I'm back from the dam operator's maintenance group. They want a small tethered underwater inspection vehicle, with camera and lights, to look at gates, intake screens and concrete without sending divers. I expect to sell about 100 a year to operators like them.

One person lowers it through a round 400 mm hatch. It must weigh under 5 kg and be no longer than 500 mm, cables included. It works in silty fresh water down to 60 m, IP68. It should run ahead at 0.7 m/s, turn on the spot and hold depth. The pilot must see 45 degrees above and below level while the vehicle stays level, with depth and a heading good to 10 degrees on the screen. If power fails it must rise slowly by itself, so it should be 0 to 50 g light. It sometimes carries a 0.2 kg probe that weighs 0.1 kg in water.

The surface set exists: 150 V DC, 200 W at most, and a 100 m tether of 7 mm. The tether has three 0.34 mm² cores for power and earth, one pair for RS-485, one for balanced video, and a signal ground. Its smallest inner bend radius is 4 diameters at rest and 6 where it moves. It gets snatched with 120 N. Handlers also knock or lift the vehicle by an exposed propulsion unit, up to 40 N upward or sideways.

It runs about 200 hours a year between services. Silt let water into their last machine through the drives, and they won't change seals in mid-season. On the bank they want to change a propeller with hand tools, and to take the electronics out without dismantling the vehicle.

Aim for a works cost of 2,500 euros, with at most 5,000 euros of tooling in all.

We are an ordinary small subsea equipment maker: machining, sheet work, plastics fabrication and a pressure tank in house, with moulders, foundries, printing bureaux, coaters, board assemblers and the usual catalogues outside.

The designer's answer:

Sixty metres is 0.59 MPa. I design for 70 m, 0.69 MPa, and will proof-test at 1.05 MPa. If the vehicle is about 250 mm wide and 217 high, its frontal area is 0.054 m². With a drag coefficient near 0.9, running at 0.7 m/s takes ½ × 1000 × 0.7² × 0.054 × 0.9 = 12 N. I estimate 8.5 N from a 51 mm ducted propeller at 4200 rpm and 0.05 Nm, which is 22 W on the shaft. Two at the stern give 17 N and also steer; a third works vertically.

A fourth, sideways thruster is tempting for following a wall. Each motor is limited to 2.4 A at 24 V, or 58 W. Three motors at that limit plus 0.4 A for the control side already make 182 W before losses, and a fourth would make 240 W, far past what the console gives. The pilot turns the vehicle instead.

**Room for a vertical jet**

One large hull for everything would be simplest to wire. To displace about 4 litres it would be some 150 mm in bore and 230 long. It would block the vertical thruster, and at proof pressure each end would carry 18.6 kN. A 64 mm bore carries 3.4 kN. So I split the jobs. Two sealed floats lie high, a camera pod sits forward, a 70 mm electronics hull lies aft, and the vertical thruster stands between them. Below it the base is only a 10 mm spine, a 14 mm cross arm and a 36 mm seat in the motor's own shadow, so most of the jet gets past.

The floats are standard 63 x 4.7 PVC pipe, 300 mm long, with turned caps. The pair displaces about 2.0 litres and weighs an estimated 0.88 kg with its pads, which leaves roughly 1.1 kg of lift. A shallow flat, 1.5 mm deep, opens the gap to the centre foam block from 1 to 2.5 mm. It leaves 3.2 mm of wall and 0.69 × 31.5 / 3.2 = 6.8 MPa of direct stress, roughly doubled by bending.

The frame is routed HDPE sheet. It is slightly lighter than water and doesn't corrode, whereas an aluminium frame would have to be floated. Two 10 mm saddles, 48 mm apart, clamp the hull, cradle the floats and hold the stern thrusters in half seats closed by aluminium girths. A 40 N lift at a stern duct's lip puts 40 × 146 / 48 = 122 N on the aft saddle. If the upper jaw took it alone, the section through the clamp bolt would see 122 × 31 / (5.5 × 20² / 6) = 10 MPa, under half of what HDPE yields at.

**Keeping silt out of the drives**

A rubbing seal on the 3.2 mm motor shaft would slide at 0.7 m/s at 4200 rpm, about 500 km in 200 hours of silt. I use magnetic couplings instead, so every seal is static. The motor is a bought 24 V, 35 W unit in an aluminium can that takes its heat to the water. An acetal cup with a 1 mm wall separates the magnet rings, which stand 3 mm apart. I expect slip at 0.24 Nm, three times the 0.08 Nm peak. The rings have ten poles because the compass is close: an estimated 1.6 µT of stray field against 20 µT of horizontal earth field is about 5 degrees.

The wet spindle runs in carbon-filled PEEK bushes with alumina thrust washers. At 8.5 N over 50 mm² and 1.45 m/s, pv is 0.25 MPa m/s. An M2 cross screw holds the propeller and can be reached with an angled key from the duct's mouth. Two tie rods clamp plug, can and cone. Their nuts go only a third of a turn past snug, about 250 N a rod, because normal M3 torque would bend the yoke.

**Looking up and down**

Tilting the whole vehicle would need a steady 42 N × 0.028 m × sin 45° = 0.83 Nm against its own stability, and the brief wants it level. So the camera tilts, dry, inside a 50 mm acrylic dome. The 7 g camera needs about 1 mNm. The servo is rated at 40 mNm, and the rest is there for the wire loop. At proof pressure the dome's 3 mm tube sees 1.05 × 25 / 3 = 9 MPa. The lamps sit 43 mm to either side and 32 mm below the dome's axis, so they light less of the silt right in front of the lens.

**The tether's pull and the way in**

The tether wraps about 450 degrees round a flat drum of 28 mm radius and leaves by a bell mouth of 42 mm, which are its 4 and 6 diameters. With friction between 0.3 and 0.4, a 120 N pull leaves 11 to 5 N for the cable ties. An aluminium fork carries the drum and is screwed into steel cross dowels in both saddles. An upward snatch puts about 180 N on each aft screw and 80 N on each prong of the fork, which bends with 80 × 45 / (13.8 × 5² / 6) = 63 MPa, against about 240 at which 6061-T6 yields.

The tether and six leads enter the rear cap through potted penetrators. Seven push in and are held by clips, so no lead is twisted. Converter and motor bridges lie against a tray that butts on the same cap: at 1.9 K/W, 16 W gives 30 K. For service I cut the ties on the base, pull the leads from the aft saddle, take out the test plug and three screws, and draw the cap aft. The tray is clear at 110 mm, its earth spring at 128, and the leads allow 135.

**How it is made**

The tooling limit rules out moulding. Ducts, nose caps and two hands of propeller are four moulds, and even at 3,000 euros each that is 12,000. Round pieces are turned from pipe and bar, ducts from thick ABS tube. Flat ones are routed or laser-cut. Propellers, drum, servo bracket and float liners are sintered nylon. Wetted aluminium is anodised and wetted fasteners are 316. There is no anode, so this is a fresh-water vehicle.

Thrusters, pod and lamps are built and potted on the bench while their leads' other ends are bare. The frame closes round the hull, the electronics go in from aft, then come the stern thrusters. The floats are then bonded in their own cradles, and the foam block goes on last.

**Against the visit note**

- Hatch and length: met. The section is 249 x 217 mm, 330 across the corners. The body is about 361 mm long, about 400 with the cable bights, which leaves 100 for the longer tether loop and the restrictor.
- Mass: met on estimate. My sum with wiring is 4.3 kg, the 42 N used above. The first one gets weighed.
- 60 m and IP68: to be tested at 1.05 MPa.
- 0.7 m/s, turning and holding depth: to be tested, with the tether out.
- View: met, 60 degrees each way while the vehicle lies level. Full vertical thrust would pitch it 17 degrees and leave 43 on one side, so the software holds the vertical thruster to 5 N. That pitches the vehicle asin(5 × 41 / (42 × 28)) = 10 degrees and leaves 50, at the price of a slower climb and dive.
- Depth and heading: to be tested. Five degrees of heading error is an estimate.
- Rising by itself: to be tested. I expect 15 g light with three ballast plates, trimmed in a tank. Floats and foam shrink a little at 60 m, so what is left of the 15 g has to be measured under pressure.
- Probe: to be tested with the trim. It bolts to the spine in exchange for the three plates, which weigh about 0.1 kg in water.
- 200 W: met by the sums. With all three motors at their current limit, 182 W, 16 W of losses in the hull and about 21 W in the tether (10 ohms at 1.46 A) would make some 219 W, so the software holds the three together to 6 A. With the control side that is 154 W, and 16 W in the hull and about 15 W in the tether (10 ohms at 1.23 A) bring it to 185 W. Full thrust stays within the limit: 22 W on each shaft and up to 20 W of heat in each motor are 126 W or 5.3 A, and make about 160 W in all.
- Tether cores: met. Bend radii: met round the drum and within the bell mouth's range, 50 degrees to either side and from 25 down to 75 up. Missed when the tether is pulled further forward, over the lip, and in the tail's slack loop behind the hull, which as laid bends to about 24 mm inside against 28. Before release the loop needs more length, laid upward so that the port propeller can't draw it in, and the tether needs a bend restrictor at the lip that locks at 42 mm inside; the loop's way past the free tether, the restrictor's seat in the mouth and the weight of both in the trim have to be worked out. The model still has the short loop and no restrictor.
- 120 N and 40 N: the fork holds an upward snatch and the saddles an upward lift by the sums above. Not shown is the aft saddle's crown, where that snatch pulls some 180 N through about 9 mm of HDPE at each shoulder; it has to be worked out as an arch before release, and made deeper if it falls short. The anchor under a snatch aft or sideways, the girths under a sideways pull, the printed drum with the restrictor locked, and the duct with its struts are to be load-tested.
- 200 hours without seal changes: to be tested. The 0.5 mm running gaps either side of the cup need watching. The same run must show the wear of the bushes and of the motors' brushes.
- Propeller change: met, with an angled key. Access to the electronics: met for the leads, 135 mm against 128; the tether's longer loop must give the cap the same travel.
- Works cost: not costed. Parts and hours have to be priced against the 2,500 euros, and the jigs against the 5,000, before release. Stock pipe, routed sheet, bought motors and the absence of moulds serve it, and keep tooling to jigs.

The design has some weak spots. The vertical thruster stands about 41 mm ahead of the centre of mass, so full thrust would pitch the vehicle by asin(8.5 × 41 / (42 × 28)) = 17 degrees. Moving it aft pushes the hull and its mass aft too, so I give up thrust instead, and the camera's tilt makes up for the 10 degrees that remain at 5 N. The RS-485 pair has a surge suppressor, but the video pair has only series resistors, and neither survives 150 V from a crushed tether. That stays open: the control board needs current blockers rated above 150 V on both pairs, and a suppressor on the video pair too. Whoever holds that tether could get a shock, so the console must cut the 150 V at the first insulation fault; whether the existing set does has to be tested before release. The lamp dimmer is driven from 3.3 V, and that and the converter's limits must be checked against their data sheets.

design.py (build123d, millimetres) builds the pieces and their assembly, and ends with product, the parts list, where each made piece names the folder of its shop programs. Its other words: bodies: what moves as one, the first standing still; joins: how the copies of a body hold; joints: a tree, each at 0 in the pose drawn; order: each copy with the way it comes from, and how far; show: about six seconds of the product at work; yearly: how many are made in a year; spec: the ratings, loads, sizes and flows of such a product; drives: what moves each axis; tools: tool points with their payload; balances: it walks, flies, swims or balances; harnesses: wires and cables with their ends, holds and runs, cut to length. Part 1 of 3:

FILE: design.py
"""Tethered micro inspection ROV: twin floats, a tilting camera in a dome, two lamps and three magnetically coupled thrusters."""
from math import acos, asin, cos, degrees, radians, sin, sqrt

from build123d import *


# The nose points to -y and port is +x. Round pieces are drawn along z.

# Fits and seals
SLIP, RUN = 0.06, 0.03  # off a spigot's and a spindle's diameter
BOND = 0.1  # off a bonded spigot's diameter
SOFT_PRESS = 0.05  # interference in plastics
RIDGE = 0.02  # grooved pins are drawn plain and this much over size; their ridges stand 0.15 over
LEAD_IN, SINTERED_PLAY = 0.5, 0.2
CLEAR = {2: 2.2, 2.5: 2.9, 3: 3.4, 3.5: 3.9, 4: 4.5}  # clearance holes
PILOT_D, PILOT_DEPTH = 2.7, 15  # for 3.5 tapping screws
CORD, GROOVE_DEPTH, GROOVE_W = 2, 1.55, 2.7  # ISO 3601 static gland, 22% squeeze
SEAL_LEAD = (0.7, 1.9)  # 20 degree lead-in of a sealing bore; its mouth is wider than the stretched O-ring
SINK = {3: 6.72, 4: 8.96}  # heads and countersinks to ISO 10642
WASHER_M3, WASHER_M4 = (3.2, 7, 0.5), (4.3, 9, 0.8)
FINE_PITCH, THREAD_DEPTH = 1, 0.7
LEAD_D, TETHER_D = 4.6, 7

# Floats: ISO 1452 pipe 63 x 4.7; 14 MPa in the flat at 70 m, collapse at 2.9 MPa
FLOAT_D, FLOAT_WALL, FLOAT_L = 63, 4.7, 300
FLOAT_R, FLOAT_BORE = FLOAT_D / 2, FLOAT_D - 2 * FLOAT_WALL
FLOAT_X, FLOAT_Y, FLOAT_Z = 64.5, -130, 185  # centre of the seam at the nose
FLOAT_RELIEF, RELIEF_R, RELIEF_Y, TAIL_CHAMFER = 1.5, 60, 26, 2  # flat along the block, scallop beside the duct
FLOAT_SPIGOT, FLOAT_CAVITY = 12, 49.5
NOSE_SKIRT, NOSE_CAVITY_R, NOSE_CAVITY_Z = 1, 28, 27  # cavity
TAIL_D, TAIL_T, TAIL_EDGE, TAIL_FLOOR = 58, 4, 1, 6
PAD_W, PAD_L, PAD_H, PAD_SCREW_R, PAD_ANGLE = 16, 22, 14.5, 40, 30
LINER_T, LINER_W, LINER_FROM, LINER_ARC = 2, 12, 6, 46

# Frame
BASE_Z, BASE_T, BASE_W = 12, 8, 108
BASE_TOP = BASE_Z + BASE_T
SPINE_W, ARM_W, ARM_ROOT = 10, 14, 4  # narrow, so that three quarters of the vertical jet pass the base
BOW_Y, DECK_Y = (-140, -112), (33, 95)  # the base's two wide arms
BASE_WINDOW, NUT_POCKET = (46, 38, 8), (7, 3)
BIGHT_Y = 136  # the arm on which the leads' spare length is tied
SKID_T, SKID_H, SKID_Y, SKID_RAKE, SKID_POST_H = 8, 23, (-152, 150), 22, 49
SKID_SCREW_Z, SKID_BOW_SCREW_Y, SKID_SLOT = 42, (-134, -118), (52, 14)
PLATE_T, PLATE_X, PLATE_L, PLATE_H, PLATE_CHAMFER = 7, 24.5, 42, 153, 22
PLATE_DIMPLE, PLATE_DIMPLE_DROP = (2.5, 1), 2.5  # the small round mark at the top of the chamfer
PLATE_FOOT_Y, PLATE_SCREW_Z = (-75, -51), (100, 113)
TIE_Y, TIE_Z, TIE_PITCH = -56, 105, 8  # two holes for the camera lead's tie
SADDLE_T, SADDLE_Y = 10, (40, 88)  # their halves are bolted face to face
SEAT_DEPTH, SEAT_W = 0.7, SADDLE_T + 0.4  # grooves in hull and cans that locate them in the saddles
PEG_D, PEG_L, PEG_PROUD, PEG_SOCKET = 3, 10, 1, (3.5, 1.2)  # a peg in each lower saddle clocks the hull
JAW_H = 32  # above and below the stern cans' axes
GIRTH_T, GIRTH_WRAP, GIRTH_FLAT, GIRTH_EAR, GIRTH_SCREW_Z = 2, 73, 2.5, 9, 27  # the straps round the stern cans
GIRTH_DOWEL, ANCHOR_DOWEL = (3, 6, 10), (4, 8, 9)  # cross dowels in the saddles: thread, diameter and distance from the edge
GIRTH_HOLE_DEPTH = 15
LEG_W, ARCH_Z, ARCH_R = 14, 73, 16
LEG_X = (BASE_W - LEG_W) / 2
CLAMP_X, CLAMP_SEAT, CLAMP_NOTCH = 62, 20, 18  # an open spanner reaches the bolts under the floats
LANE_X, LANE_PITCH, LANE_Z = 11, 9, 79  # the leads run side by side under the hull
LANES = {name: LANE_X + k * LANE_PITCH for k, name in enumerate(("inner", "lamp", "thruster"))}
LEAD_THROAT, LEAD_SEAT = 3.6, 4.3  # they are pressed up into the lower saddles' arches
ROUTER_R = 2.5
BLOCK_W, BLOCK_Y, BLOCK_Z, BLOCK_H, BLOCK_CORNER, BLOCK_EDGE = 64, (17, 173), 178, 32, 8, 5
BLOCK_SCREW_X, BLOCK_SCREW_Y, BLOCK_SINK_D, BLOCK_SINK, BLOCK_SCREW_TURN = 21.5, 56, 8, 2.5, 30
BLOCK_BORE, BLOCK_FLANGE, BLOCK_RELIEF = 5.5, 2, 20  # for the sleeves, and over the tether's bell mouth
BALLAST, BALLAST_SCREW_X = (76, 22, 3), 30
BALLAST_STACKS = ((sum(BOW_Y) / 2, 2), (sum(DECK_Y) / 2, 1))  # y and number of plates, trimmed level and about 15 g light in fresh water
PAYLOAD_Y, PAYLOAD_PITCH = -52, 20  # two holes in the spine, near the centre of the ballast

# Tether anchor: a fork on both saddles, with a flat drum under it and a bell mouth behind the block
ANCHOR_T, ANCHOR_W, ANCHOR_EDGE, ANCHOR_SCREW_X, ANCHOR_BRIDGE, PRONG_X, FORK_R = 5, 52, 7, 15, 20, (12, 24), 6
SADDLE_TOP, SADDLE_CROWN = BLOCK_Z - ANCHOR_T, 45
DRUM_Z, DRUM_H, DRUM_WALL, DRUM_BOLT_Y, DRUM_NUT = 166.5, 10, 2.5, 149, (7.3, 3)
DRUM_R, FLARE_R = 4 * TETHER_D, 6 * TETHER_D  # inner bend radii, where the tether rests and where it moves
WAY_D, WAY_X, FLARE_TILT, FLARE_ANGLE = TETHER_D + 0.6, 3.7, 25, 50  # both legs of the eye lie side by side in the mouth
TAIL_ANGLE, TAIL_TIE_PITCH = 43, 9
DRUM_BOLT_X, EYE_R, RISE_R = sum(PRONG_X) / 2, DRUM_R + WAY_D / 2, FLARE_R + WAY_D / 2
CHEEK_ANGLE = degrees(acos((EYE_R + WAY_X) / (2 * EYE_R)))  # two cheeks of the drum's radius bring the legs together

# Thrusters, measured from the plug's foot
HEAVE_Y, STERN_X, STERN_Y, HULL_Z = -14, 93, 11, 125
CAN_D, CAN_BORE, CAN_Z, CAN_L = 40, 36, 11, 75
CAN_SPIGOT, CAN_GROOVE = 7, 2.2
PLUG_CAVITY, PLUG_WELL, PLUG_WELL_X, PLUG_LEAD_Z = (29, 11.5), (14, 3), -7, 6  # diameters and floors
LEAD_ANGLES, DOWEL_R, DOWEL_DEPTH = (90, 330, 210), 14.5, 5  # a dowel clocks the plug in the strap
WEB_Z, WEB_T = 76, 3
MOTOR_D, MOTOR_L, MOTOR_BOSS, MOTOR_PITCH, MOTOR_THREAD, MOTOR_TAG = 35.8, 57, (13, 4), 25, 4, 3  # 555 size
SHAFT_D, SHAFT_L, SHAFT_FLAT = 25.4 / 8, 20, 0.4
HUB_Z, HUB_COLLAR = 84, 7
SET_SCREW_Z = HUB_Z + HUB_COLLAR / 2
MAGNET_Z, MAGNET_L, INNER_MAGNET, OUTER_MAGNET = HUB_Z + HUB_COLLAR, 10, (8, 16), (22, 27)
CUP_Z, CUP_L, CUP_BORE, CUP_D, CUP_END, CUP_REGISTER = WEB_Z + WEB_T, 25, 17, 19, 2, 2
SLEEVE_BORE, SLEEVE_FLANGE, SLEEVE_L = 20, 2, 15.5
BELL_Z, BELL_D, BELL_DEPTH, BELL_FLOOR, BELL_HUB, BELL_L, BELL_PIN_Z = MAGNET_Z - SLEEVE_FLANGE, 29.5, 16.5, 2, 10, 24.5, 110.5
SPINDLE_D, SPINDLE_Z, SPINDLE_L, PIN_D = 4, BELL_Z + BELL_DEPTH, 58, 2
CONE_Z, CONE_SKIRT, CONE_D, CONE_TAPER, NECK_D, NECK_Z = CAN_Z + CAN_L, 8, 34, (111, 122), 22, 134
CONE_BORE, CONE_BORE_Z, CONE_FLOOR_D = 31, (108.5, 115.5), 14
FLOOD_D, DRAINS, VENT_Z = 3, 6, 108
BUSH, THRUST_WASHER = (4, 5.5, 6, 9.5, 0.75), (4.2, 9, 1)  # bore, outside, length, flange
STRAP_T, STRAP_D, STRAP_BORE, LUG_R, ROD_D, ROD_X, ROD_THREAD = 3, 36, 22, 4, 3, 23.5, 20
YOKE_Z = CONE_Z + CONE_SKIRT
ROD_TOP, ROD_L, FOOT_ROD_L = 100, 108, 117
DUCT_Z, DUCT_L, DUCT_BORE, DUCT_D, DUCT_INLET_D = 125, 50, 54, 57, 63
DUCT_LAND_D, DUCT_LAND, DUCT_THROAT = 55.6, (2.5, 8.5), 30
STRUT_Z, STRUT_D, STRUT_L, STRUT_THREAD, STRUT_ANGLES = 129.5, 4.5, 24, 6, (90, 210, 330)
STRUT_SEAT, STRUT_HEAD, SPOT_D = 4.5, 30.5, 5.5  # radii of the socket's floor in the neck and of the spot face on the duct
STRUT_SOCKET_D, STRUT_NOTCH_R = 4.4, 1.5
PROP_Z, PROP_HUB, PROP_L, PROP_BORE_L, PROP_PIN_Z, PROP_SEAT = 136, 9, 33, 28, 161, (4.2, 0.5)
PROP_TIP = (3, 4)  # the hub's conical end: its flat and its height
BLADE_EDGE = 28  # height of the trailing edge on the hub
# span, trailing edge, leading edge, drop of the leading edge, thickness: 51 mm across, about 45 mm pitch
BLADE = ((2, 3, -3, 11.5, 2.6), (6.5, 4.6, -9.5, 11, 2.4), (11, 5.6, -13.5, 9.5, 2.2), (16, 6.3, -11.5, 7, 1.9),
         (20, 6.9, -7, 4.8, 1.6), (23, 7.3, -0.5, 2.3, 1.3), (24.4, 7.4, 5, 0.7, 1))

# Electronics hull
HULL_D, HULL_BORE, HULL_Y, HULL_L = 70, 64, 24, 128
HULL_MOUTH, MOUTH_L, MOUTH_PLAY = HULL_BORE + 2 * SEAL_LEAD[0], 7, 0.2  # the O-ring passes the screw holes without touching
WAIST_D, HULL_END, SEAT_COLLAR = 67.5, 14, 2
PRY_SLOT, PRY_ANGLES = (10, 2), (25, 155)  # across both ends of the tube, for a screwdriver
CAP_SPIGOT, CAP_SCREW, CAP_GROOVE, FRONT_CAP_T, REAR_CAP_T, FRONT_CAP_CAVITY = 15, 4, 10, 2.5, 3, (47, 58)
CAP_IN_Y, CAP_OUT_Y = HULL_Y + HULL_L - CAP_SPIGOT, HULL_Y + HULL_L + REAR_CAP_T
CAP_L = CAP_OUT_Y - CAP_IN_Y
PORT_R, PORT_THREAD, PORT_DEPTH, PORT_SEAT, PORT_WAY, PORT_LEAD_IN = 25, 8, 11, 2.2, 5, 0.5
PORTS = {"port lamp": 22.5, "depth": 67.5, "test": 112.5, "starboard lamp": 157.5,
         "starboard": 202.5, "camera": 247.5, "heave": 292.5, "port": 337.5}
GLAND_SHANK, GLAND_NECK, GLAND_FLATS, GLAND_HEXAGON, PLUG_HEAD = 9, 1.4, 12, 6, 7  # screwed fittings; the neck's depth on diameter holds the O-ring
GLAND_CORD, GLAND_GROOVE, CLIP_PLAY, CLIP_LAND = 1.5, (3, 2, 1.15), 0.05, 1.5  # push-in penetrators; the groove's place, width and depth
CLIP_GAP = 0.2  # between the cap and a penetrator's clip, so that it goes in at all tolerances and with the anodising
# Diameters and lengths of head and cup. The jacket ends inside the cup, so that the resin seals each core. Clips to DIN 6799.
LEAD_GLAND = dict(shank=8, head=(10.5, 21), cup=(7.5, 19), jacket=(LEAD_D, 14), cores=3.6, clip=(6, 12, 0.7))
TETHER_GLAND = dict(shank=10, head=(15, 29), cup=(11, 27), jacket=(TETHER_D, 20), cores=5, clip=(8, 16, 1))
TRAY_T, TRAY_W, TRAY_Y, TRAY_CORNER, TRAY_NOTCH = 5, 58, 42, 3, (18, 20, 6)
TAB, TAB_SCREW_Z, TAB_THREAD, CAP_THREAD = (7, 6, 16.5), 13, 8, 6
TAB_SCREW_X = (TRAY_NOTCH[0] + TAB[0]) / 2
EARTH_Z, EARTH_THREAD, LOCK_WASHER, LUG_T = 27, 5.5, (3.2, 6, 0.4), 0.8  # the hull's earth stud, above its axis
LEAF_T, LEAF_R, LEAF_Y, LEAF_SCREW_Y, LEAF_THREAD = 0.4, 1, (44, 73), (62, 69), 6.5  # the earth spring on the tray's port edge
LEAF_ANGLES, LEAF_KNEES, LEAF_TIP = (45, 8), (65, 30), 3  # of its fingers, to the front cap and to the tube
BOARD_W, BOARD_L, BOARD_T, BOARD_Y, BOARD_HOLE_X = 54, 70, 1.6, 77, 22.5
CONTROL_HOLE_Y, POWER_HOLE_Y = (-30, 23), (-21, 14)
CONTROL_SOCKETS = {"port lamp": 22, "depth": 11.2, "tether": 0.3, "camera": -11.8, "starboard lamp": -22}  # x along the aft edge
POWER_SOCKETS = {"port": 19.5, "heave": 10.3, "tether": -0.3, "leak": -10.5, "starboard": -19.5}
CONTROL_POST, POWER_POST, POST_D = 10, 14, 4.2
CONVERTER, CONVERTER_Y, CONVERTER_LIFT, CONVERTER_ROW = (22.8, 38.7, 7.2), -7.5, 0.8, 18.6  # DCM3623, through-hole
# x, row and diameter of its pins: +IN, TR, EN, FT, -IN, then +OUT and -OUT twice
CONVERTER_PINS = ((-8, 1, 1.5), (-1.38, 1, 1), (1.38, 1, 1), (4.13, 1, 1), (8, 1, 1.5), (-8.25, -1, 1.5), (-2.75, -1, 1.5), (2.75, -1, 1.5), (8.25, -1, 1.5))
SOLDER_PLAY, THERMAL_GAP, THERMAL_PAD_T = 0.5, 1, 1.25  # the pads are squeezed into the gap
PEDESTAL, PEDESTAL_X, PEDESTAL_Y = (10, 24), 18, -3  # on the tray, over the thruster bridges
PEDESTAL_H = POWER_POST - TRAY_T / 2 - THERMAL_GAP

# Camera pod and lamps
BAND_R, BAND_T, BAND_Y, BAND_Z, BAND_FOOT = 62, 10, -94, 135, 91
BAND_WINDOW, BAND_WINDOW_Z = (34, 22, 7), 109
DOME_D, DOME_WALL, DOME_L, DOME_Z = 50, 3, 60, 161
DOME_FLANGE_D, DOME_FLANGE_T, DOME_PLAY, DOME_SEAL_D = 55, 4, 0.4, 47
RING_D, RING_T, RING_PCD, RING_SCREWS = 67, 2.5, 61, 4
CAMERA_PORT = (10, -11)  # from the dome's axis
TILT_Y, TILT = -115, 60
TILT_BACK = BAND_Y - TILT_Y
SERVO_X, SERVO_Y, SERVO_T, SERVO_LUG_X, SERVO_LUG_Y = (-9.5, 8.5), (-4.2, 15.8), 8.3, -5.5, 18.2
HORN_D, HORN_T, HORN_PITCH = 12, 2, 7.6
CARRIER_T, CARRIER_W, CARRIER_H, CARRIER_Y, CARRIER_ARM = 1, 32, 17, -9, 12
ROOF_W, ROOF_Y = (27, 23), -1.5  # roof and floor meet the bracket 7 degrees past the tilt range
LACING_X, LACING_Z = 8, 3.5  # hole for the tie that holds the camera's wires on the roof
CAMERA_W, CAMERA_PITCH, CAMERA_POST, CAMERA_T, LENS_D, LENS_Y = 23, 18, 1.5, 1.2, 12, -21.5  # M12 x 0.5 lens
CAMERA_SOCKET = (13, 1.5, 2.5)  # the flat-cable socket on the board's top edge
BRACKET_H, BRACKET_X, BRACKET_FOOT, BRACKET_SCREW_Z, BRACKET_THREAD, CHEEK = 8.6, 13.5, (11, 3, 38), 15.5, 6, (12, 12, 1.4)
PIVOT_D, PIVOT_L, PIVOT_BUSH = 3, 12, (3, 4.5, 5, 7.5, 0.75)  # the flange is caught between carrier and bracket
PIVOT_PRESS = 0.01  # of the bush in the metal carrier; its bore closes by as much and still runs free on the pin
LAMP_X, LAMP_Z, LAMP_D, LAMP_L = 43, 129, 34, 38
LAMP_SHOULDER, LAMP_FACE, LAMP_THREAD, LAMP_BORE, LAMP_FLOOR, LAMP_WELL = 26, 33, 30, 24, 21, (10, 2.5)
STUD_D, STUD_L, STUD_THREAD, RELIEF_W = 12, 18, 10, 2
WINDOW_D, WINDOW_T, WINDOW_SPIGOT, WINDOW_GROOVE = 28, 3, 7, 2
LAMP_BOARD_D, LAMP_BOARD_PITCH, LAMP_BOARD_THREAD, BEZEL_RELIEF = 23, 17, 5.5, 30.4
LAMP_BOARD_T, LAMP_PAD_T = 1, 0.3

ON_FACE = (Align.CENTER, Align.CENTER, Align.MIN)
UNDER_FACE = (Align.CENTER, Align.CENTER, Align.MAX)
SIDES = (1, -1)  # port, starboard
UPPER, LOWER = 1, -1  # the saddles' halves
PAD_X, PAD_Z = FLOAT_X - PAD_SCREW_R * sin(radians(PAD_ANGLE)), FLOAT_Z - PAD_SCREW_R * cos(radians(PAD_ANGLE))
UP, DOWN, FORE, AFT, PORT, STARBOARD = (0, 0, 1), (0, 0, -1), (0, -1, 0), (0, 1, 0), (1, 0, 0), (-1, 0, 0)


def facing(at, z, x=None):
    """A place whose z axis points along z."""
    return Plane(at, x_dir=x or (AFT if z[0] else PORT), z_dir=z).location


def radial(angle, r, z):
    """A place on a round piece's side that looks outward."""
    return Rot(0, 0, angle) * facing((r, 0, z), PORT)


def polar(r, angle):
    return r * cos(radians(angle)), r * sin(radians(angle))


def half_section(*corners):
    """The half section of a round piece, from (radius, z) corners."""
    with BuildSketch(Plane.XZ) as section:
        with BuildLine():
            Polyline(*corners, close=True)
        make_face()
    return section.sketch


def sealed_spigot(bore, root, way, length, groove):
    """Corners of a spigot from its root to its end: O-ring groove and 20 degree lead-in."""
    r, floor = (bore - SLIP) / 2, bore / 2 - GROOVE_DEPTH
    steps = [(r, 0), (r, groove), (floor, groove), (floor, groove + GROOVE_W), (r, groove + GROOVE_W), (r, length - 1.1), (r - 0.4, length)]
    return [(radius, root + way * z) for radius, z in steps]


def seal_mouth(bore, at, way):
    """Corners of a sealing bore's lead-in, from its mouth inward."""
    return [(bore / 2 + SEAL_LEAD[0], at), (bore / 2, at + way * SEAL_LEAD[1])]


def saddle_seats(r, y):
    """Corners of the two grooves for the saddles, on a tube that starts at y."""
    steps = [(r, -SEAT_W / 2), (r - SEAT_DEPTH, -SEAT_W / 2), (r - SEAT_DEPTH, SEAT_W / 2), (r, SEAT_W / 2)]
    return [(radius, saddle - y + z) for saddle in SADDLE_Y for radius, z in steps]


def bent_strip(start, heading, t, legs):
    """Side view of a strip, from a point on its left face. Each leg is a flat, then the angle (to the left) and inner radius of a bend."""
    with BuildSketch() as side:
        with BuildLine():
            starts, ends = [Vector(start), Vector(start) + Vector(polar(t, heading - 90))], []
            for at, left in zip(starts, (True, False)):
                way = Vector(polar(1, heading))
                for flat, angle, r in legs:
                    if flat:
                        at = Line(at, at + way * flat) @ 1
                    if angle:
                        bend = JernArc(at, way, r if left == (angle > 0) else r + t, angle)
                        at, way = bend @ 1, bend % 1
                ends.append(at)
            Line(*starts)
            Line(*ends)
        make_face()
    return side.sketch


# Floats

def make_float_tube():
    r, bore = FLOAT_R, FLOAT_BORE / 2
    with BuildPart() as tube:
        revolve(half_section((bore + LEAD_IN, 0), (r, 0), (r, FLOAT_L - TAIL_CHAMFER), (r - TAIL_CHAMFER, FLOAT_L),
                             (bore + LEAD_IN, FLOAT_L), (bore, FLOAT_L - LEAD_IN), (bore, LEAD_IN)), Axis.Z)
        with BuildSketch(Plane.XZ):
            inboard = FLOAT_RELIEF - r - RELIEF_R
            with Locations((inboard, HEAVE_Y - FLOAT_Y)):
                Circle(RELIEF_R)
            with Locations((inboard, RELIEF_Y - FLOAT_Y + FLOAT_L / 2)):
                SlotCenterToCenter(FLOAT_L, 2 * RELIEF_R, rotation=90)
        extrude(amount=r, both=True, mode=Mode.SUBTRACT)
    return tube.part


def make_nose_cap():
    spigot, cavity = (FLOAT_BORE - BOND) / 2, FLOAT_CAVITY / 2
    start, end = degrees(acos(cavity / NOSE_CAVITY_R)), degrees(asin((NOSE_CAVITY_Z - NOSE_SKIRT) / NOSE_CAVITY_R))
    with BuildPart() as cap:
        with BuildSketch(Plane.XZ):
            with BuildLine():
                crown = CenterArc((0, NOSE_SKIRT), FLOAT_R, 0, 90)
                vault = CenterArc((0, NOSE_SKIRT), NOSE_CAVITY_R, start, end - start)
                Polyline(crown @ 0, (FLOAT_R, 0), (spigot, 0), (spigot, LEAD_IN - FLOAT_SPIGOT), (spigot - LEAD_IN, -FLOAT_SPIGOT), (cavity, -FLOAT_SPIGOT), vault @ 0)
                Polyline(vault @ 1, (0, NOSE_CAVITY_Z), crown @ 1)
            make_face()
        revolve(axis=Axis.Z)
    return cap.part


def make_tail_cap():
    spigot, cavity, r = (FLOAT_BORE - BOND) / 2, FLOAT_CAVITY / 2, TAIL_D / 2
    with BuildPart() as cap:
        revolve(half_section((0, TAIL_T), (r - TAIL_EDGE, TAIL_T), (r, TAIL_T - TAIL_EDGE), (r, 0), (spigot, 0),
                             (spigot, LEAD_IN - FLOAT_SPIGOT), (spigot - LEAD_IN, -FLOAT_SPIGOT), (cavity, -FLOAT_SPIGOT),
                             (cavity, TAIL_T - TAIL_FLOOR), (0, TAIL_T - TAIL_FLOOR)), Axis.Z)
    return cap.part


def make_float_pad():
    """Bonded to an unpainted land under the float, so that no screw enters it. The origin is on its screw."""
    with BuildPart() as pad:
        with BuildSketch() as outline:
            with Locations((0, PAD_SCREW_R)):
                Rectangle(PAD_W, FLOAT_R + PAD_H, align=(Align.CENTER, Align.MAX))
                Circle(FLOAT_R + BOND / 2, mode=Mode.SUBTRACT)
            fillet(outline.vertices().group_by(Axis.Y)[0], 4)
        extrude(amount=PAD_L)
        Hole(4 / 2)
    return pad.part


def make_cradle_liner():
    r = FLOAT_R + BOND / 2
    with BuildPart() as liner:
        revolve(half_section((r, -LINER_W / 2), (FLOAT_R + LINER_T, -BAND_T / 2), (FLOAT_R + LINER_T, BAND_T / 2), (r, LINER_W / 2)), Axis.Z, LINER_ARC)
    return liner.part


def make_centre_block():
    """Buoyancy over the hull. The origin lies under the middle of its two screws."""
    aft = BLOCK_Y[1] - BLOCK_SCREW_Y
    with BuildPart() as block:
        with BuildSketch():
            with Locations((0, sum(BLOCK_Y) / 2 - BLOCK_SCREW_Y)):
                RectangleRounded(BLOCK_W, BLOCK_Y[1] - BLOCK_Y[0], BLOCK_CORNER)
        extrude(amount=BLOCK_H)
        fillet(block.edges().group_by(Axis.Z)[-1], BLOCK_EDGE)
        with BuildSketch(Plane.YZ):
            Polygon((aft - BLOCK_RELIEF, 0), (aft, 0), (aft, BLOCK_RELIEF), align=None)
        extrude(amount=BLOCK_W / 2, both=True, mode=Mode.SUBTRACT)
        with Locations(*[(s * BLOCK_SCREW_X, 0, BLOCK_H) for s in SIDES]):
            CounterBoreHole(BLOCK_BORE / 2, BLOCK_SINK_D / 2, BLOCK_SINK + BLOCK_FLANGE)
    return block.part


def make_block_sleeve():
    """Bonded into the block. It stands on the anchor, so that the foam takes none of its screw's pull. z = 0 under the screw's head."""
    shank, flange, foot = (BLOCK_BORE - BOND) / 2, (BLOCK_SINK_D - BOND) / 2, BLOCK_H - BLOCK_SINK
    with BuildPart() as sleeve:
        revolve(half_section((0, 0), (flange, 0), (flange, BLOCK_FLANGE), (shank, BLOCK_FLANGE), (shank, foot - 0.2), (shank - 0.2, foot), (0, foot)), Axis.Z)
        Hole(CLEAR[3] / 2)
    return sleeve.part


# Frame

BASE_SCREWS = [(s * x, y) for x, ys in ((LEG_X, SADDLE_Y), (PLATE_X, PLATE_FOOT_Y)) for y in ys for s in SIDES]
SKID_SCREWS = [(y, BASE_Z + BASE_T / 2) for y in (*SKID_BOW_SCREW_Y, PLATE_FOOT_Y[0], HEAVE_Y, sum(DECK_Y) / 2, BIGHT_Y)] + [(y, SKID_SCREW_Z) for y in SADDLE_Y]
BASE_PILOTS = [facing((s * BASE_W / 2, y, BASE_T / 2), (s, 0, 0)) for y, z in SKID_SCREWS if z < BASE_TOP for s in SIDES]
PLATE_PILOTS = [*[facing((y - BAND_Y - BAND_T, 0, 0), FORE) for y in PLATE_FOOT_Y], *[facing((0, z - BASE_TOP, 0), STARBOARD) for z in PLATE_SCREW_Z]]
TIE_HOLES = [(TIE_Y + s * TIE_PITCH / 2 - BAND_Y - BAND_T, TIE_Z - BASE_TOP) for s in SIDES]
BIGHT_HOLES = [(s * (LANE_X + (k - 0.5) * LANE_PITCH), BIGHT_Y) for s in SIDES for k in range(len(LANES) + 1)]
SADDLE_PILOTS = [*[facing((s * LEG_X, BASE_TOP - HULL_Z, 0), FORE) for s in SIDES], *[facing((s * BASE_W / 2, SKID_SCREW_Z - HULL_Z, 0), (s, 0, 0)) for s in SIDES]]
BALLAST_SCREWS = [(s * BALLAST_SCREW_X, y, plates) for y, plates in BALLAST_STACKS for s in SIDES]
BASE_BOLTS = [*[(x, y) for x, y, _ in BALLAST_SCREWS], *[(0, PAYLOAD_Y + s * PAYLOAD_PITCH / 2) for s in SIDES]]
DIMPLE = facing((PLATE_L - PLATE_CHAMFER + PLATE_DIMPLE_DROP, PLATE_H - PLATE_DIMPLE_DROP, 0), (1, 1, 0), UP)
PEG_SEAT = facing((0, SEAT_DEPTH - HULL_D / 2, 0), AFT)
CAN_SEAT_R = CAN_D / 2 - SEAT_DEPTH
CROWN_SCREWS = [facing((s * ANCHOR_SCREW_X, SADDLE_TOP - HULL_Z, 0), AFT) for s in SIDES]
CROWN_DOWELS = [(s * ANCHOR_SCREW_X, SADDLE_TOP - HULL_Z - ANCHOR_DOWEL[2]) for s in SIDES]
JAW_SCREWS = {half: [facing((s * STERN_X, half * GIRTH_SCREW_Z, 0), (s, 0, 0)) for s in SIDES] for half in (UPPER, LOWER)}
JAW_DOWELS = {half: [(s * (STERN_X - GIRTH_DOWEL[2]), half * GIRTH_SCREW_Z) for s in SIDES] for half in (UPPER, LOWER)}


def make_base():
    """A spine with five arms that reach the skids, a seat for the vertical thruster and a toe under each white plate."""
    with BuildPart() as base:
        with BuildSketch() as outline:
            with Locations((0, BOW_Y[0])):
                Rectangle(SPINE_W, BIGHT_Y - BOW_Y[0], align=(Align.CENTER, Align.MIN))
            for fore, aft in (BOW_Y, DECK_Y):
                with Locations((0, fore)):
                    Rectangle(BASE_W, aft - fore, align=(Align.CENTER, Align.MIN))
            with Locations((0, PLATE_FOOT_Y[0]), (0, HEAVE_Y), (0, BIGHT_Y)):
                Rectangle(BASE_W, ARM_W)
            with Locations((0, HEAVE_Y)):
                Circle(STRAP_D / 2)
            with Locations(*[(s * PLATE_X, PLATE_FOOT_Y[0]) for s in SIDES]):
                Rectangle(SPINE_W, PLATE_FOOT_Y[1] - PLATE_FOOT_Y[0] + ARM_W / 2, align=(Align.CENTER, Align.MIN))
            fillet([v for v in outline.vertices() if abs(v.X) < LEG_X], ARM_ROOT)
            with Locations((0, sum(DECK_Y) / 2)):
                RectangleRounded(*BASE_WINDOW, mode=Mode.SUBTRACT)
        extrude(amount=BASE_T)
        with Locations(*BASE_SCREWS, *BIGHT_HOLES):
            Hole(CLEAR[3.5] / 2)
        with Locations(*BASE_BOLTS):
            Hole(CLEAR[4] / 2)
        with Locations(*[(s * ROD_X, HEAVE_Y, BASE_T) for s in SIDES]):
            CounterBoreHole(CLEAR[3] / 2, NUT_POCKET[0] / 2, NUT_POCKET[1])  # room for the strap's nuts
        with Locations(*BASE_PILOTS):
            Hole(PILOT_D / 2, PILOT_DEPTH)
    return base.part


def make_skid():
    """Drawn flat: x runs aft and y up."""
    (fore, aft), (post_fore, post_aft), rise = SKID_Y, DECK_Y, SKID_POST_H - SKID_H
    with BuildPart() as skid:
        with BuildSketch() as outline:
            Polygon((fore + SKID_RAKE, 0), (aft - SKID_RAKE, 0), (aft, SKID_H / 2), (aft, SKID_H), (post_aft + rise, SKID_H), (post_aft, SKID_POST_H),
                    (post_fore, SKID_POST_H), (post_fore - rise, SKID_H), (fore, SKID_H), (fore, SKID_H / 2), align=None)
            fillet(outline.vertices(), 5)
            with Locations((sum(DECK_Y) / 2, SKID_H + rise / 3)):
                SlotOverall(*SKID_SLOT, mode=Mode.SUBTRACT)
        extrude(amount=SKID_T)
        with Locations(*SKID_SCREWS):
            Hole(CLEAR[3.5] / 2)
    return skid.part


def make_white_plate():
    """Drawn flat: x runs aft from the band and y up from the base."""
    with BuildPart() as plate:
        with BuildSketch() as outline:
            Rectangle(PLATE_L, PLATE_H, align=Align.MIN)
            chamfer(outline.vertices().group_by(Axis.Y)[-1].sort_by(Axis.X)[-1], PLATE_CHAMFER)
            fillet([v for v in outline.vertices() if v.X > 1 and v.Y > 1], 3)
        extrude(amount=PLATE_T / 2, both=True)
        with Locations(*PLATE_PILOTS):
            Hole(PILOT_D / 2, PILOT_DEPTH)
        with Locations(*TIE_HOLES):
            Hole(CLEAR[3] / 2)
        with Locations(DIMPLE):
            Hole(PLATE_DIMPLE[0] / 2, PLATE_DIMPLE[1])
    return plate.part


def make_lower_saddle():
    """Lower half of the collar round the hull; its ends are seats for the stern cans. Drawn flat about the hull's axis."""
    foot = BASE_TOP - HULL_Z
    with BuildPart() as saddle:
        with BuildSketch() as outline:
            Polygon((0, foot), (BASE_W / 2, foot), (BASE_W / 2, -JAW_H), (STERN_X, -JAW_H), (STERN_X, 0), (0, 0), align=None)
            fillet(outline.vertices().sort_by_distance((BASE_W / 2, -JAW_H))[0], ROUTER_R)
            with Locations((STERN_X, 0)):
                Circle(CAN_SEAT_R, mode=Mode.SUBTRACT)
                SlotCenterToCenter(2 * ROD_X, 2 * ROUTER_R, mode=Mode.SUBTRACT)
            with Locations(*[(x, LANE_Z - HULL_Z) for x in LANES.values()]):
                Circle(LEAD_SEAT / 2, mode=Mode.SUBTRACT)
                Rectangle(LEAD_THROAT, ARCH_R, align=(Align.CENTER, Align.MAX), mode=Mode.SUBTRACT)
            mirror(about=Plane.YZ)
            Circle(HULL_D / 2 - SEAT_DEPTH, mode=Mode.SUBTRACT)
            with Locations((0, foot)):
                RectangleRounded(BASE_W - 2 * LEG_W, 2 * (ARCH_Z - BASE_TOP), ARCH_R, mode=Mode.SUBTRACT)
        extrude(amount=SADDLE_T / 2, both=True)
        with Locations(*[facing((s * CLAMP_X, 0, 0), AFT) for s in SIDES]):
            Hole(CLEAR[4] / 2)
        with Locations(*JAW_DOWELS[LOWER]):
            Hole(GIRTH_DOWEL[1] / 2)
        with Locations(*JAW_SCREWS[LOWER]):
            Hole(CLEAR[3] / 2, GIRTH_HOLE_DEPTH)
        with Locations(*SADDLE_PILOTS):
            Hole(PILOT_D / 2, PILOT_DEPTH)
        with Locations(PEG_SEAT):
            Hole(PEG_D / 2 - SOFT_PRESS, PEG_L - PEG_PROUD)
    return saddle.part


def make_upper_saddle():
    """Upper half of the collar; it also cradles the floats. The tether drum lies on its shoulders, and the anchor on its crown."""
    top, shoulder, crown = SADDLE_TOP - HULL_Z, DRUM_Z - DRUM_H / 2 - HULL_Z, SADDLE_CROWN / 2
    with BuildPart() as saddle:
        with BuildSketch() as outline:
            Polygon((0, 0), (STERN_X, 0), (STERN_X, JAW_H), (FLOAT_X, JAW_H), (FLOAT_X, shoulder), (crown, shoulder), (crown, top), (0, top), align=None)
            fillet(outline.vertices().sort_by_distance((crown, shoulder))[0], ROUTER_R)
            with Locations((STERN_X, 0)):
                Circle(CAN_SEAT_R, mode=Mode.SUBTRACT)
                SlotCenterToCenter(2 * ROD_X, 2 * ROUTER_R, mode=Mode.SUBTRACT)
            with Locations((FLOAT_X, FLOAT_Z - HULL_Z)):
                Circle(FLOAT_R + BOND, mode=Mode.SUBTRACT)
            with Locations((CLAMP_X, CLAMP_SEAT)):
                RectangleRounded(CLAMP_NOTCH, top, ROUTER_R, align=(Align.CENTER, Align.MIN), mode=Mode.SUBTRACT)
            with Locations((PAD_X, PAD_Z - HULL_Z)):
                Circle(CLEAR[4] / 2, mode=Mode.SUBTRACT)
            mirror(about=Plane.YZ)
            Circle(HULL_D / 2 - SEAT_DEPTH, mode=Mode.SUBTRACT)
        extrude(amount=SADDLE_T / 2, both=True)
        with Locations(*[facing((s * CLAMP_X, 0, 0), AFT) for s in SIDES], *CROWN_SCREWS):
            Hole(CLEAR[4] / 2)
        with Locations(*CROWN_DOWELS):
            Hole(ANCHOR_DOWEL[1] / 2)
        with Locations(*JAW_DOWELS[UPPER]):
            Hole(GIRTH_DOWEL[1] / 2)
        with Locations(*JAW_SCREWS[UPPER]):
            Hole(CLEAR[3] / 2, GIRTH_HOLE_DEPTH)
    return saddle.part


GIRTH_LEGS = [(0, GIRTH_WRAP, CAN_SEAT_R), (GIRTH_FLAT, -GIRTH_WRAP, GIRTH_T), (GIRTH_EAR, 0, 0)]  # from its middle to the end of an ear
GIRTH_GAP = polar(CAN_SEAT_R + 2 * GIRTH_T, GIRTH_WRAP)[0] - polar(GIRTH_FLAT, GIRTH_WRAP)[1] - 2 * GIRTH_T
GIRTH_SCREWS = [facing((GIRTH_GAP + GIRTH_T, s * GIRTH_SCREW_Z, 0), PORT) for s in SIDES]


def make_thruster_girth():
    """Closes the clamp round a stern can, inside its tie rod, and ties both jaws together. Its ears stand 0.4 off them, so that the screws draw it tight."""
    with BuildPart() as girth:
        extrude(bent_strip((CAN_SEAT_R, 0), 90, GIRTH_T, GIRTH_LEGS), amount=SADDLE_T / 2, both=True)
        mirror(about=Plane.XZ)
        with Locations(*GIRTH_SCREWS):
            Hole(CLEAR[3] / 2)
    return girth.part


ANCHOR_SCREWS = [Pos(s * ANCHOR_SCREW_X, y, ANCHOR_T) for y in SADDLE_Y for s in SIDES]
DRUM_BOLTS = [Pos(s * DRUM_BOLT_X, DRUM_BOLT_Y, ANCHOR_T) for s in SIDES]
BLOCK_THREADS = [Pos(s * BLOCK_SCREW_X, BLOCK_SCREW_Y, ANCHOR_T) for s in SIDES]


def anchor_outline():
    fore, tip, (inner, outer) = SADDLE_Y[0] - ANCHOR_EDGE, DRUM_BOLT_Y + ANCHOR_EDGE, PRONG_X
    window, fork = (SADDLE_Y[0] + ANCHOR_EDGE, SADDLE_Y[1] - ANCHOR_BRIDGE / 2), SADDLE_Y[1] + ANCHOR_BRIDGE / 2
    with BuildSketch() as outline:
        Polygon((0, fore), (ANCHOR_W / 2, fore), (ANCHOR_W / 2, fork), (outer, tip), (0, tip), align=None)
        mirror(about=Plane.YZ)
        with Locations((0, sum(window) / 2)):
            RectangleRounded(2 * inner, window[1] - window[0], FORK_R, mode=Mode.SUBTRACT)
        with Locations((0, tip)):
            RectangleRounded(2 * inner, 2 * (tip - fork), FORK_R, mode=Mode.SUBTRACT)
        fillet([v for v in outline.vertices() if not fore + 1 < v.Y < tip - 1], 3)
    return outline.sketch


def make_tether_anchor():
    with BuildPart() as anchor:
        extrude(anchor_outline(), amount=ANCHOR_T, dir=UP)
        with Locations(*ANCHOR_SCREWS, *DRUM_BOLTS):
            CounterSinkHole(CLEAR[4] / 2, SINK[4] / 2, counter_sink_angle=90)
        with Locations(*BLOCK_THREADS):
            Hole(3 / 2)
    return anchor.part


CHEEK_X, CHEEK_Y = polar(2 * EYE_R, CHEEK_ANGLE)
RISE_AXIS = Axis((0, CHEEK_Y, RISE_R), PORT)
THROAT = Pos(0, CHEEK_Y, RISE_R) * Rot(FLARE_TILT, 0, 0) * facing((0, 0, -RISE_R), AFT)
TAIL_SEAT = THROAT * Pos(WAY_X + RISE_R, 0, 0) * Rot(0, TAIL_ANGLE, 0) * Pos(-FLARE_R, 0, 0)  # where the tail is tied to the mouth's port wall


def bell_mouth():
    """An oval trumpet with a round lip, along z from its throat."""
    with BuildSketch(Plane.YZ) as wall:
        with BuildLine():
            inside, outside = [CenterArc((RISE_R, 0), r, 180, -FLARE_ANGLE) for r in (FLARE_R, FLARE_R - DRUM_WALL)]
            Line(inside @ 0, outside @ 0)
            TangentArc(inside @ 1, outside @ 1, tangent=inside % 1)
        make_face()
    with BuildPart() as mouth:
        extrude(wall.sketch, amount=WAY_X, dir=PORT)
        mirror(about=Plane.XZ)
        revolve(Pos(WAY_X, 0, 0) * wall.sketch, Axis((WAY_X, 0, 0), DOWN), 180)
        mirror(about=Plane.YZ)
    return mouth.part


def make_tether_drum():
    """The tether runs in at the bell mouth, round the drum and out again: 450 degrees of wrap leave a twentieth of its pull to the cable ties.
    The mouth leads it 50 degrees to either side, and from 25 down to 75 up. Two bars pass the pull to the aft saddle's crown.
    The origin is the drum's centre; the rear cap draws out under it."""
    bore, neck, way = DRUM_R - DRUM_WALL, Plane.XZ.offset(-CHEEK_Y), WAY_D / 2
    with BuildPart() as drum:
        with BuildSketch():
            Polygon((0, 0), (CHEEK_X, CHEEK_Y), (-CHEEK_X, CHEEK_Y), align=None)
            Circle(EYE_R)
            with Locations((0, 0), *[(s * CHEEK_X, CHEEK_Y) for s in SIDES]):
                Circle(bore, mode=Mode.SUBTRACT)
            with GridLocations(0, SADDLE_T + 2 * SINTERED_PLAY + DRUM_WALL, 1, 2):
                Rectangle(2 * bore, DRUM_WALL)
        extrude(amount=DRUM_H / 2, both=True)
        with BuildSketch(neck):
            SlotCenterToCenter(2 * WAY_X, WAY_D + 2 * DRUM_WALL)
        revolve(axis=RISE_AXIS, revolution_arc=FLARE_TILT)
        split(bisect_by=Plane.XY.offset(-DRUM_H / 2))
        lugs = Plane((0, DRUM_BOLT_Y - SADDLE_Y[1], -DRUM_H / 2))
        with BuildSketch(lugs):
            SlotCenterToCenter(2 * DRUM_BOLT_X, PRONG_X[1] - PRONG_X[0])
        extrude(amount=SADDLE_TOP - DRUM_Z + DRUM_H / 2)
        with BuildSketch(lugs):
            with GridLocations(2 * DRUM_BOLT_X, 0, 2, 1):
                RegularPolygon(DRUM_NUT[0] / 2, 6, major_radius=False)
        extrude(amount=DRUM_NUT[1], mode=Mode.SUBTRACT)
        with Locations(lugs), GridLocations(2 * DRUM_BOLT_X, 0, 2, 1):
            Hole(CLEAR[4] / 2)
        with BuildSketch(Plane.YZ):
            with Locations((-EYE_R, 0)):
                Circle(way)
        revolve(axis=Axis.Z, revolution_arc=90 + CHEEK_ANGLE, mode=Mode.SUBTRACT)
        with BuildSketch(neck):
            with Locations((WAY_X, 0)):
                Circle(way)
        revolve(axis=Axis((CHEEK_X, CHEEK_Y, 0), UP), revolution_arc=CHEEK_ANGLE, mode=Mode.SUBTRACT)
        with BuildSketch(neck):
            SlotCenterToCenter(2 * WAY_X, WAY_D)
        revolve(axis=RISE_AXIS, revolution_arc=FLARE_TILT, mode=Mode.SUBTRACT)
        with Locations((0, CHEEK_Y - WAY_D)):
            Hole(WAY_X + DRUM_WALL)  # blunts the wedge between the legs, and lets the powder out
        split(bisect_by=Plane.YZ)
        mirror(about=Plane.YZ)
        with Locations(THROAT):
            add(bell_mouth())
        with Locations(*[TAIL_SEAT * facing((0, s * TAIL_TIE_PITCH / 2, 0), STARBOARD) for s in SIDES]):
            Hole(CLEAR[3.5] / 2, 2 * DRUM_WALL)
    return drum.part


def make_ballast_plate():
    length, width, t = BALLAST
    with BuildPart() as plate:
        with BuildSketch():
            RectangleRounded(length, width, 4)
        extrude(amount=t)
        with Locations(*[(s * BALLAST_SCREW_X, 0) for s in SIDES]):
            Hole(CLEAR[4] / 2)
    return plate.part


# Thruster

PLUG_DOWEL = facing((*polar(DOWEL_R, 120), 0), DOWN)
HUB_SCREW = radial(0, INNER_MAGNET[1] / 2, SET_SCREW_Z - HUB_Z)
MOTOR_SCREWS = [Pos(s * MOTOR_PITCH / 2, 0, CUP_Z - CAN_Z) for s in SIDES]

FLOOD_HOLES = [*[radial(STRUT_ANGLES[0] + 360 / DRAINS * k, CAN_D / 2, CUP_REGISTER + FLOOD_D / 2) for k in range(DRAINS)],
               *[radial(a, CONE_D / 2, VENT_Z - CONE_Z) for a in STRUT_ANGLES]]


def make_motor_can(seats=()):
    """The motor slides in with thermal paste; its magnet, already on the shaft, passes the web, so no hole crosses a sealing bore."""
    r, bore, web = CAN_D / 2, CAN_BORE / 2, WEB_Z - CAN_Z
    with BuildPart() as can:
        revolve(half_section((r - 0.3, 0), (r, 0.3), *seats, (r, CAN_L - 0.3), (r - 0.3, CAN_L), *seal_mouth(CAN_BORE, CAN_L, -1),
                             (bore, web + WEB_T), (CUP_BORE / 2, web + WEB_T), (CUP_BORE / 2, web), (bore, web), *seal_mouth(CAN_BORE, 0, 1)[::-1]), Axis.Z)
        with Locations(*MOTOR_SCREWS):
            CounterSinkHole(CLEAR[3] / 2, SINK[3] / 2, counter_sink_angle=90)
    return can.part


def make_stern_can():
    return make_motor_can(saddle_seats(CAN_D / 2, STERN_Y + CAN_Z))


def make_can_plug():
    """The lead is potted in its side; the cores rise to the motor through a well."""
    r, end, (cup_d, cup_depth), (cavity_d, floor) = CAN_D / 2, CAN_Z + CAN_SPIGOT, LEAD_GLAND["cup"], PLUG_CAVITY
    with BuildPart() as plug:
        revolve(half_section((0, 0), (r - 1, 0), (r, 1), (r, CAN_Z), *sealed_spigot(CAN_BORE, CAN_Z, 1, CAN_SPIGOT, CAN_GROOVE),
                             (cavity_d / 2, end), (cavity_d / 2, floor), (0, floor)), Axis.Z)
        with Locations((PLUG_WELL_X, 0, end)):
            Hole(PLUG_WELL[0] / 2, end - PLUG_WELL[1])
        with Locations(radial(0, r, PLUG_LEAD_Z)):
            CounterBoreHole(LEAD_GLAND["cores"] / 2, cup_d / 2, cup_depth, r + 2)
        with Locations(PLUG_DOWEL):
            Hole(PIN_D / 2, DOWEL_DEPTH + 0.5)
    return plug.part


def make_magnet_hub():
    stem, collar, end = (INNER_MAGNET[0] - BOND) / 2, INNER_MAGNET[1] / 2, HUB_COLLAR + MAGNET_L
    with BuildPart() as hub:
        revolve(half_section((SHAFT_D / 2, 0), (collar, 0), (collar, HUB_COLLAR), (stem, HUB_COLLAR), (stem, end - LEAD_IN), (stem - LEAD_IN, end), (SHAFT_D / 2, end)), Axis.Z)
        with Locations(HUB_SCREW):
            Hole(3 / 2, collar)
    return hub.part


def make_barrier_cup():
    """The wall between the dry and the wet magnet; its register centres the cone."""
    register, top = (CONE_BORE - SLIP) / 2, CAN_SPIGOT + CUP_REGISTER
    with BuildPart() as cup:
        revolve(half_section((0, CUP_L), (CUP_D / 2 - LEAD_IN, CUP_L), (CUP_D / 2, CUP_L - LEAD_IN), (CUP_D / 2, top), (register - 0.3, top), (register, top - 0.3),
                             (register, CAN_SPIGOT), *sealed_spigot(CAN_BORE, CAN_SPIGOT, -1, CAN_SPIGOT, CAN_GROOVE),
                             (CUP_BORE / 2, 0), (CUP_BORE / 2, CUP_L - CUP_END), (0, CUP_L - CUP_END)), Axis.Z)
    return cup.part


def make_magnet_bell():
    """With its sleeve it shuts the outer magnet in, away from water and grit."""
    seat, bore, r, back, shoulder = (OUTER_MAGNET[1] + BOND) / 2, OUTER_MAGNET[0] / 2, BELL_D / 2, BELL_DEPTH + BELL_FLOOR, SLEEVE_FLANGE + MAGNET_L
    with BuildPart() as bell:
        revolve(half_section((seat + 0.3, 0), (r, 0), (r, back - LEAD_IN), (r - LEAD_IN, back), (BELL_HUB / 2, back), (BELL_HUB / 2, BELL_L - 0.3),
                             (BELL_HUB / 2 - 0.3, BELL_L), (SPINDLE_D / 2, BELL_L), (SPINDLE_D / 2, BELL_DEPTH), (bore, BELL_DEPTH),
                             (bore, shoulder), (seat, shoulder), (seat, 0.3)), Axis.Z)
        with Locations(radial(0, 0, BELL_PIN_Z - BELL_Z)):
            Hole(PIN_D / 2)
    return bell.part


def make_magnet_sleeve():
    """Lines the magnet's bore and end; it is cemented to the bell at both ends."""
    flange, stem = [(d - BOND) / 2 for d in OUTER_MAGNET[::-1]]
    with BuildPart() as sleeve:
        revolve(half_section((SLEEVE_BORE / 2, 0), (flange, 0), (flange, SLEEVE_FLANGE), (stem, SLEEVE_FLANGE), (stem, SLEEVE_L - 0.3),
                             (stem - 0.3, SLEEVE_L), (SLEEVE_BORE / 2, SLEEVE_L)), Axis.Z)
    return sleeve.part


def spindle_blank():
    with BuildPart() as blank:
        Cylinder((SPINDLE_D - RUN) / 2, SPINDLE_L, align=ON_FACE)
        chamfer(blank.edges().filter_by(GeomType.CIRCLE), 0.4)
    return blank.part


def make_spindle():
    """Cross holes: reamed for the bell's pin, tapped M2 for the propeller's."""
    with BuildPart() as spindle:
        add(spindle_blank())
        with Locations(*[radial(0, 0, z - SPINDLE_Z) for z in (BELL_PIN_Z, PROP_PIN_Z)]):
            Hole(PIN_D / 2)
    return spindle.part


def make_bearing_cone():
    """Flooded; it carries the spindle's bushes and the duct, and drains and is rinsed through holes at the floor of its chamber."""
    body, neck, seat, bore = CONE_D / 2, NECK_D / 2, (BUSH[1] - SOFT_PRESS) / 2, CONE_BORE / 2
    corners = [(bore, CONE_Z), (CAN_D / 2, CONE_Z), (CAN_D / 2, YOKE_Z), (body, YOKE_Z), (body, CONE_TAPER[0]), (neck, CONE_TAPER[1]), (neck, NECK_Z - LEAD_IN),
               (neck - LEAD_IN, NECK_Z), (seat, NECK_Z), (seat, CONE_BORE_Z[1]), (CONE_FLOOR_D / 2, CONE_BORE_Z[1]), (bore, CONE_BORE_Z[0])]
    with BuildPart() as cone:
        revolve(half_section(*[(r, z - CONE_Z) for r, z in corners]), Axis.Z)
        with Locations(*[radial(a, neck, STRUT_Z - CONE_Z) for a in STRUT_ANGLES]):
            Hole(STRUT_SOCKET_D / 2, neck - STRUT_SEAT)
        with Locations(*FLOOD_HOLES):
            Hole(FLOOD_D / 2, 2 * FLOOD_D)
    return cone.part


def lugged_disc(d):
    """A disc with a lug for each tie rod."""
    with BuildSketch() as outline:
        Circle(d / 2)
        SlotCenterToCenter(2 * ROD_X, 2 * LUG_R)
        fillet([v for v in outline.vertices() if abs(v.X) < d / 2], 2)
        with GridLocations(2 * ROD_X, 0, 2, 1):
            Circle(CLEAR[3] / 2, mode=Mode.SUBTRACT)
    return outline.sketch


def make_strap():
    with BuildPart() as strap:
        extrude(lugged_disc(STRAP_D), amount=STRAP_T)
        Hole(STRAP_BORE / 2)
        with Locations(*[polar(DOWEL_R, a) for a in LEAD_ANGLES]):
            Hole(PIN_D / 2)
    return strap.part


def make_yoke():
    """It springs under the tie rods, whose nuts are set a third of a turn past snug."""
    with BuildPart() as yoke:
        extrude(lugged_disc(CAN_D), amount=STRAP_T)
        Hole((CONE_D + 0.3) / 2)
    return yoke.part


def make_rod(length):
    """Threaded M3 at both ends."""
    with BuildPart() as rod:
        Cylinder(ROD_D / 2, length, align=UNDER_FACE)
        chamfer(rod.edges().filter_by(GeomType.CIRCLE), 0.3)
    return rod.part


def make_tie_rod():
    return make_rod(ROD_L)


def make_foot_rod():
    """The vertical thruster's tie rod goes on through the base."""
    return make_rod(FOOT_ROD_L)


NOTCH_AT, NOTCH_DEPTH = STRUT_SEAT + STRUT_L + SLIP - STRUT_NOTCH_R, STRUT_Z - DUCT_Z + STRUT_D / 2


def make_duct():
    """Three notches in its inlet drop over the struts' ends, and stop it with the screw holes in line."""
    inlet, outlet, land = (DUCT_INLET_D / 2, 0), (DUCT_D / 2, DUCT_L), DUCT_LAND_D / 2
    with BuildPart() as duct:
        with BuildSketch(Plane.XZ):
            with BuildLine():
                TangentArc(outlet, inlet, tangent=(0, -1))
                Polyline(inlet, (inlet[0] - 1.5, 0), (land, DUCT_LAND[0]), (land, DUCT_LAND[1]), (DUCT_BORE / 2, DUCT_THROAT), (DUCT_BORE / 2, DUCT_L), outlet)
            make_face()
        revolve(axis=Axis.Z)
        with Locations(*[radial(a, inlet[0], STRUT_Z - DUCT_Z) for a in STRUT_ANGLES]):
            CounterBoreHole(CLEAR[2.5] / 2, SPOT_D / 2, inlet[0] - STRUT_HEAD, 5)
        with BuildSketch():
            with PolarLocations(NOTCH_AT, len(STRUT_ANGLES), STRUT_ANGLES[0]):
                SlotCenterToCenter(STRUT_D, 2 * STRUT_NOTCH_R, rotation=90)
        extrude(amount=NOTCH_DEPTH, mode=Mode.SUBTRACT)
    return duct.part


def make_strut():
    """Pressed into the cone's neck, and tapped M2.5 for the duct."""
    with BuildPart() as strut:
        Cylinder(STRUT_D / 2, STRUT_L, align=ON_FACE)
        chamfer(strut.edges().sort_by(Axis.Z)[0], LEAD_IN)
        with Locations((0, 0, STRUT_L)):
            Hole(2.5 / 2, STRUT_THREAD)
    return strut.part


def make_propeller():
    """Its drive pin is an M2 screw, which an angled key reaches from the duct's mouth."""
    with BuildPart() as propeller:
        revolve(half_section((0, 0), (PROP_HUB / 2, 0), (PROP_HUB / 2, PROP_L - PROP_TIP[1]), (PROP_TIP[0] / 2, PROP_L), (0, PROP_L)), Axis.Z)
        for s in SIDES:
            for span, trailing, leading, drop, thickness in BLADE:
                chord = Vector(s * (trailing - leading), 0, drop)
                with BuildSketch(Plane((s * (trailing + leading) / 2, s * span, BLADE_EDGE - drop / 2), x_dir=chord, z_dir=(0, s, 0))):
                    SlotOverall(chord.length, thickness)
            loft()
        Cylinder(SPINDLE_D / 2, PROP_BORE_L, align=ON_FACE, mode=Mode.SUBTRACT)
        with Locations(*[radial(a, PROP_HUB / 2, PROP_PIN_Z - PROP_Z) for a in (0, 180)]):
            CounterBoreHole((PIN_D + SINTERED_PLAY) / 2, PROP_SEAT[0] / 2, PROP_SEAT[1], PROP_HUB / 2)
    return propeller.part


def make_counter_propeller():
    """The other hand, so that the stern propellers' torques cancel."""
    with BuildPart() as propeller:
        add(make_propeller())
        mirror(about=Plane.YZ, mode=Mode.REPLACE)
    return propeller.part


# Electronics hull

CAP_SCREW_ANGLES = (0, 90, 180)  # both sides and the bottom, where a key reaches them; a cap fits one way only
CAP_SCREWS = [radial(a, HULL_MOUTH / 2, -CAP_SCREW) for a in CAP_SCREW_ANGLES]
SCREWED_PORTS = [polar(PORT_R, -PORTS[name]) for name in ("depth", "test")]
PLAIN_PORTS = {LEAD_GLAND["shank"]: [polar(PORT_R, -a) for name, a in PORTS.items() if name not in ("depth", "test")], TETHER_GLAND["shank"]: [(0, 0)]}
TAB_SCREWS = [facing((s * TAB_SCREW_X, TAB_SCREW_Z, -CAP_SPIGOT), DOWN) for s in SIDES]
EARTH_STUD = facing((0, -EARTH_Z, -CAP_SPIGOT), DOWN)
PEG_SOCKETS = [radial(90, HULL_D / 2 - SEAT_DEPTH, y - HULL_Y) for y in SADDLE_Y]
WAIST_ENDS = [*[y - HULL_Y - s * (SEAT_W / 2 + SEAT_COLLAR) for y in SADDLE_Y for s in SIDES], HULL_L - HULL_END]
WAISTS = list(zip(WAIST_ENDS[1::2], WAIST_ENDS[2::2]))


def make_hull_tube():
    """Between the seals a band of its bore is masked from the anodising for the earth spring, and gets contact grease."""
    r, mouth = HULL_D / 2, HULL_MOUTH / 2
    with BuildPart() as tube:
        revolve(half_section((mouth, 0), (r, 0), *saddle_seats(r, HULL_Y), (r, HULL_L), (mouth, HULL_L),
                             *seal_mouth(HULL_BORE, HULL_L - MOUTH_L, -1), *seal_mouth(HULL_BORE, MOUTH_L, 1)[::-1]), Axis.Z)
        for start, end in WAISTS:
            revolve(half_section((WAIST_D / 2, start), (r, start), (r, end), (WAIST_D / 2, end)), Axis.Z, mode=Mode.SUBTRACT)
        with Locations(*[radial(a, r, z) for a in CAP_SCREW_ANGLES for z in (CAP_SCREW, HULL_L - CAP_SCREW)]):
            Hole(CLEAR[3] / 2, 5)
        with Locations(*[Pos(0, 0, z) * Rot(0, 0, a) for a in PRY_ANGLES for z in (0, HULL_L)]):
            Box(2 * HULL_D, PRY_SLOT[0], 2 * PRY_SLOT[1], mode=Mode.SUBTRACT)
        with Locations(*PEG_SOCKETS):
            Hole(PEG_SOCKET[0] / 2, PEG_SOCKET[1])
    return tube.part


def cap_spigot():
    """Corners of a cap's spigot: a step for the screws fills the tube's mouth, and the O-ring lies beyond it."""
    step = (HULL_MOUTH - MOUTH_PLAY) / 2
    return [(step, 0), (step, LEAD_IN - MOUTH_L), *sealed_spigot(HULL_BORE, -MOUTH_L, -1, CAP_SPIGOT - MOUTH_L, CAP_GROOVE - MOUTH_L)]


def make_front_cap():
    """z = 0 on the tube's end; its screws lie outside the seal. The floor of its cavity is masked for the earth spring, and gets contact grease."""
    r, narrow, wide = HULL_D / 2, *[d / 2 for d in FRONT_CAP_CAVITY]
    with BuildPart() as cap:
        revolve(half_section((0, FRONT_CAP_T), (r - LEAD_IN, FRONT_CAP_T), (r, FRONT_CAP_T - LEAD_IN), (r, 0), *cap_spigot(),
                             (wide, -CAP_SPIGOT), (wide, -MOUTH_L), (narrow, -MOUTH_L), (narrow, 0), (0, 0)), Axis.Z)
        with Locations(*CAP_SCREWS):
            Hole(3 / 2, CAP_THREAD)
    return cap.part


def make_rear_cap():
    """Seven reamed ports for the penetrators, and two M8 x 1 with a bore for the O-ring. Its inner face is left bare for the tray."""
    r, seat = HULL_D / 2, (PORT_THREAD + 1) / 2
    with BuildPart() as cap:
        revolve(half_section((0, REAR_CAP_T), (r - LEAD_IN, REAR_CAP_T), (r, REAR_CAP_T - LEAD_IN), (r, 0), *cap_spigot(), (0, -CAP_SPIGOT)), Axis.Z)
        with Locations(*CAP_SCREWS):
            Hole(3 / 2, CAP_THREAD)
        for d, places in PLAIN_PORTS.items():
            with Locations(*[(x, y, REAR_CAP_T) for x, y in places]):
                CounterSinkHole(d / 2, d / 2 + PORT_LEAD_IN, counter_sink_angle=60)
        with Locations(*[(x, y, REAR_CAP_T) for x, y in SCREWED_PORTS]):
            CounterBoreHole(PORT_THREAD / 2, seat, PORT_SEAT, PORT_DEPTH)
            CounterSinkHole(seat, seat + PORT_LEAD_IN, PORT_SEAT, 60)
            Hole((PORT_THREAD - FINE_PITCH) / 2, PORT_DEPTH + 2 * FINE_PITCH)
            Hole(PORT_WAY / 2)
        with Locations(*TAB_SCREWS):
            Hole(3 / 2, TAB_THREAD)
        with Locations(EARTH_STUD):
            Hole(3 / 2, EARTH_THREAD)
    return cap.part
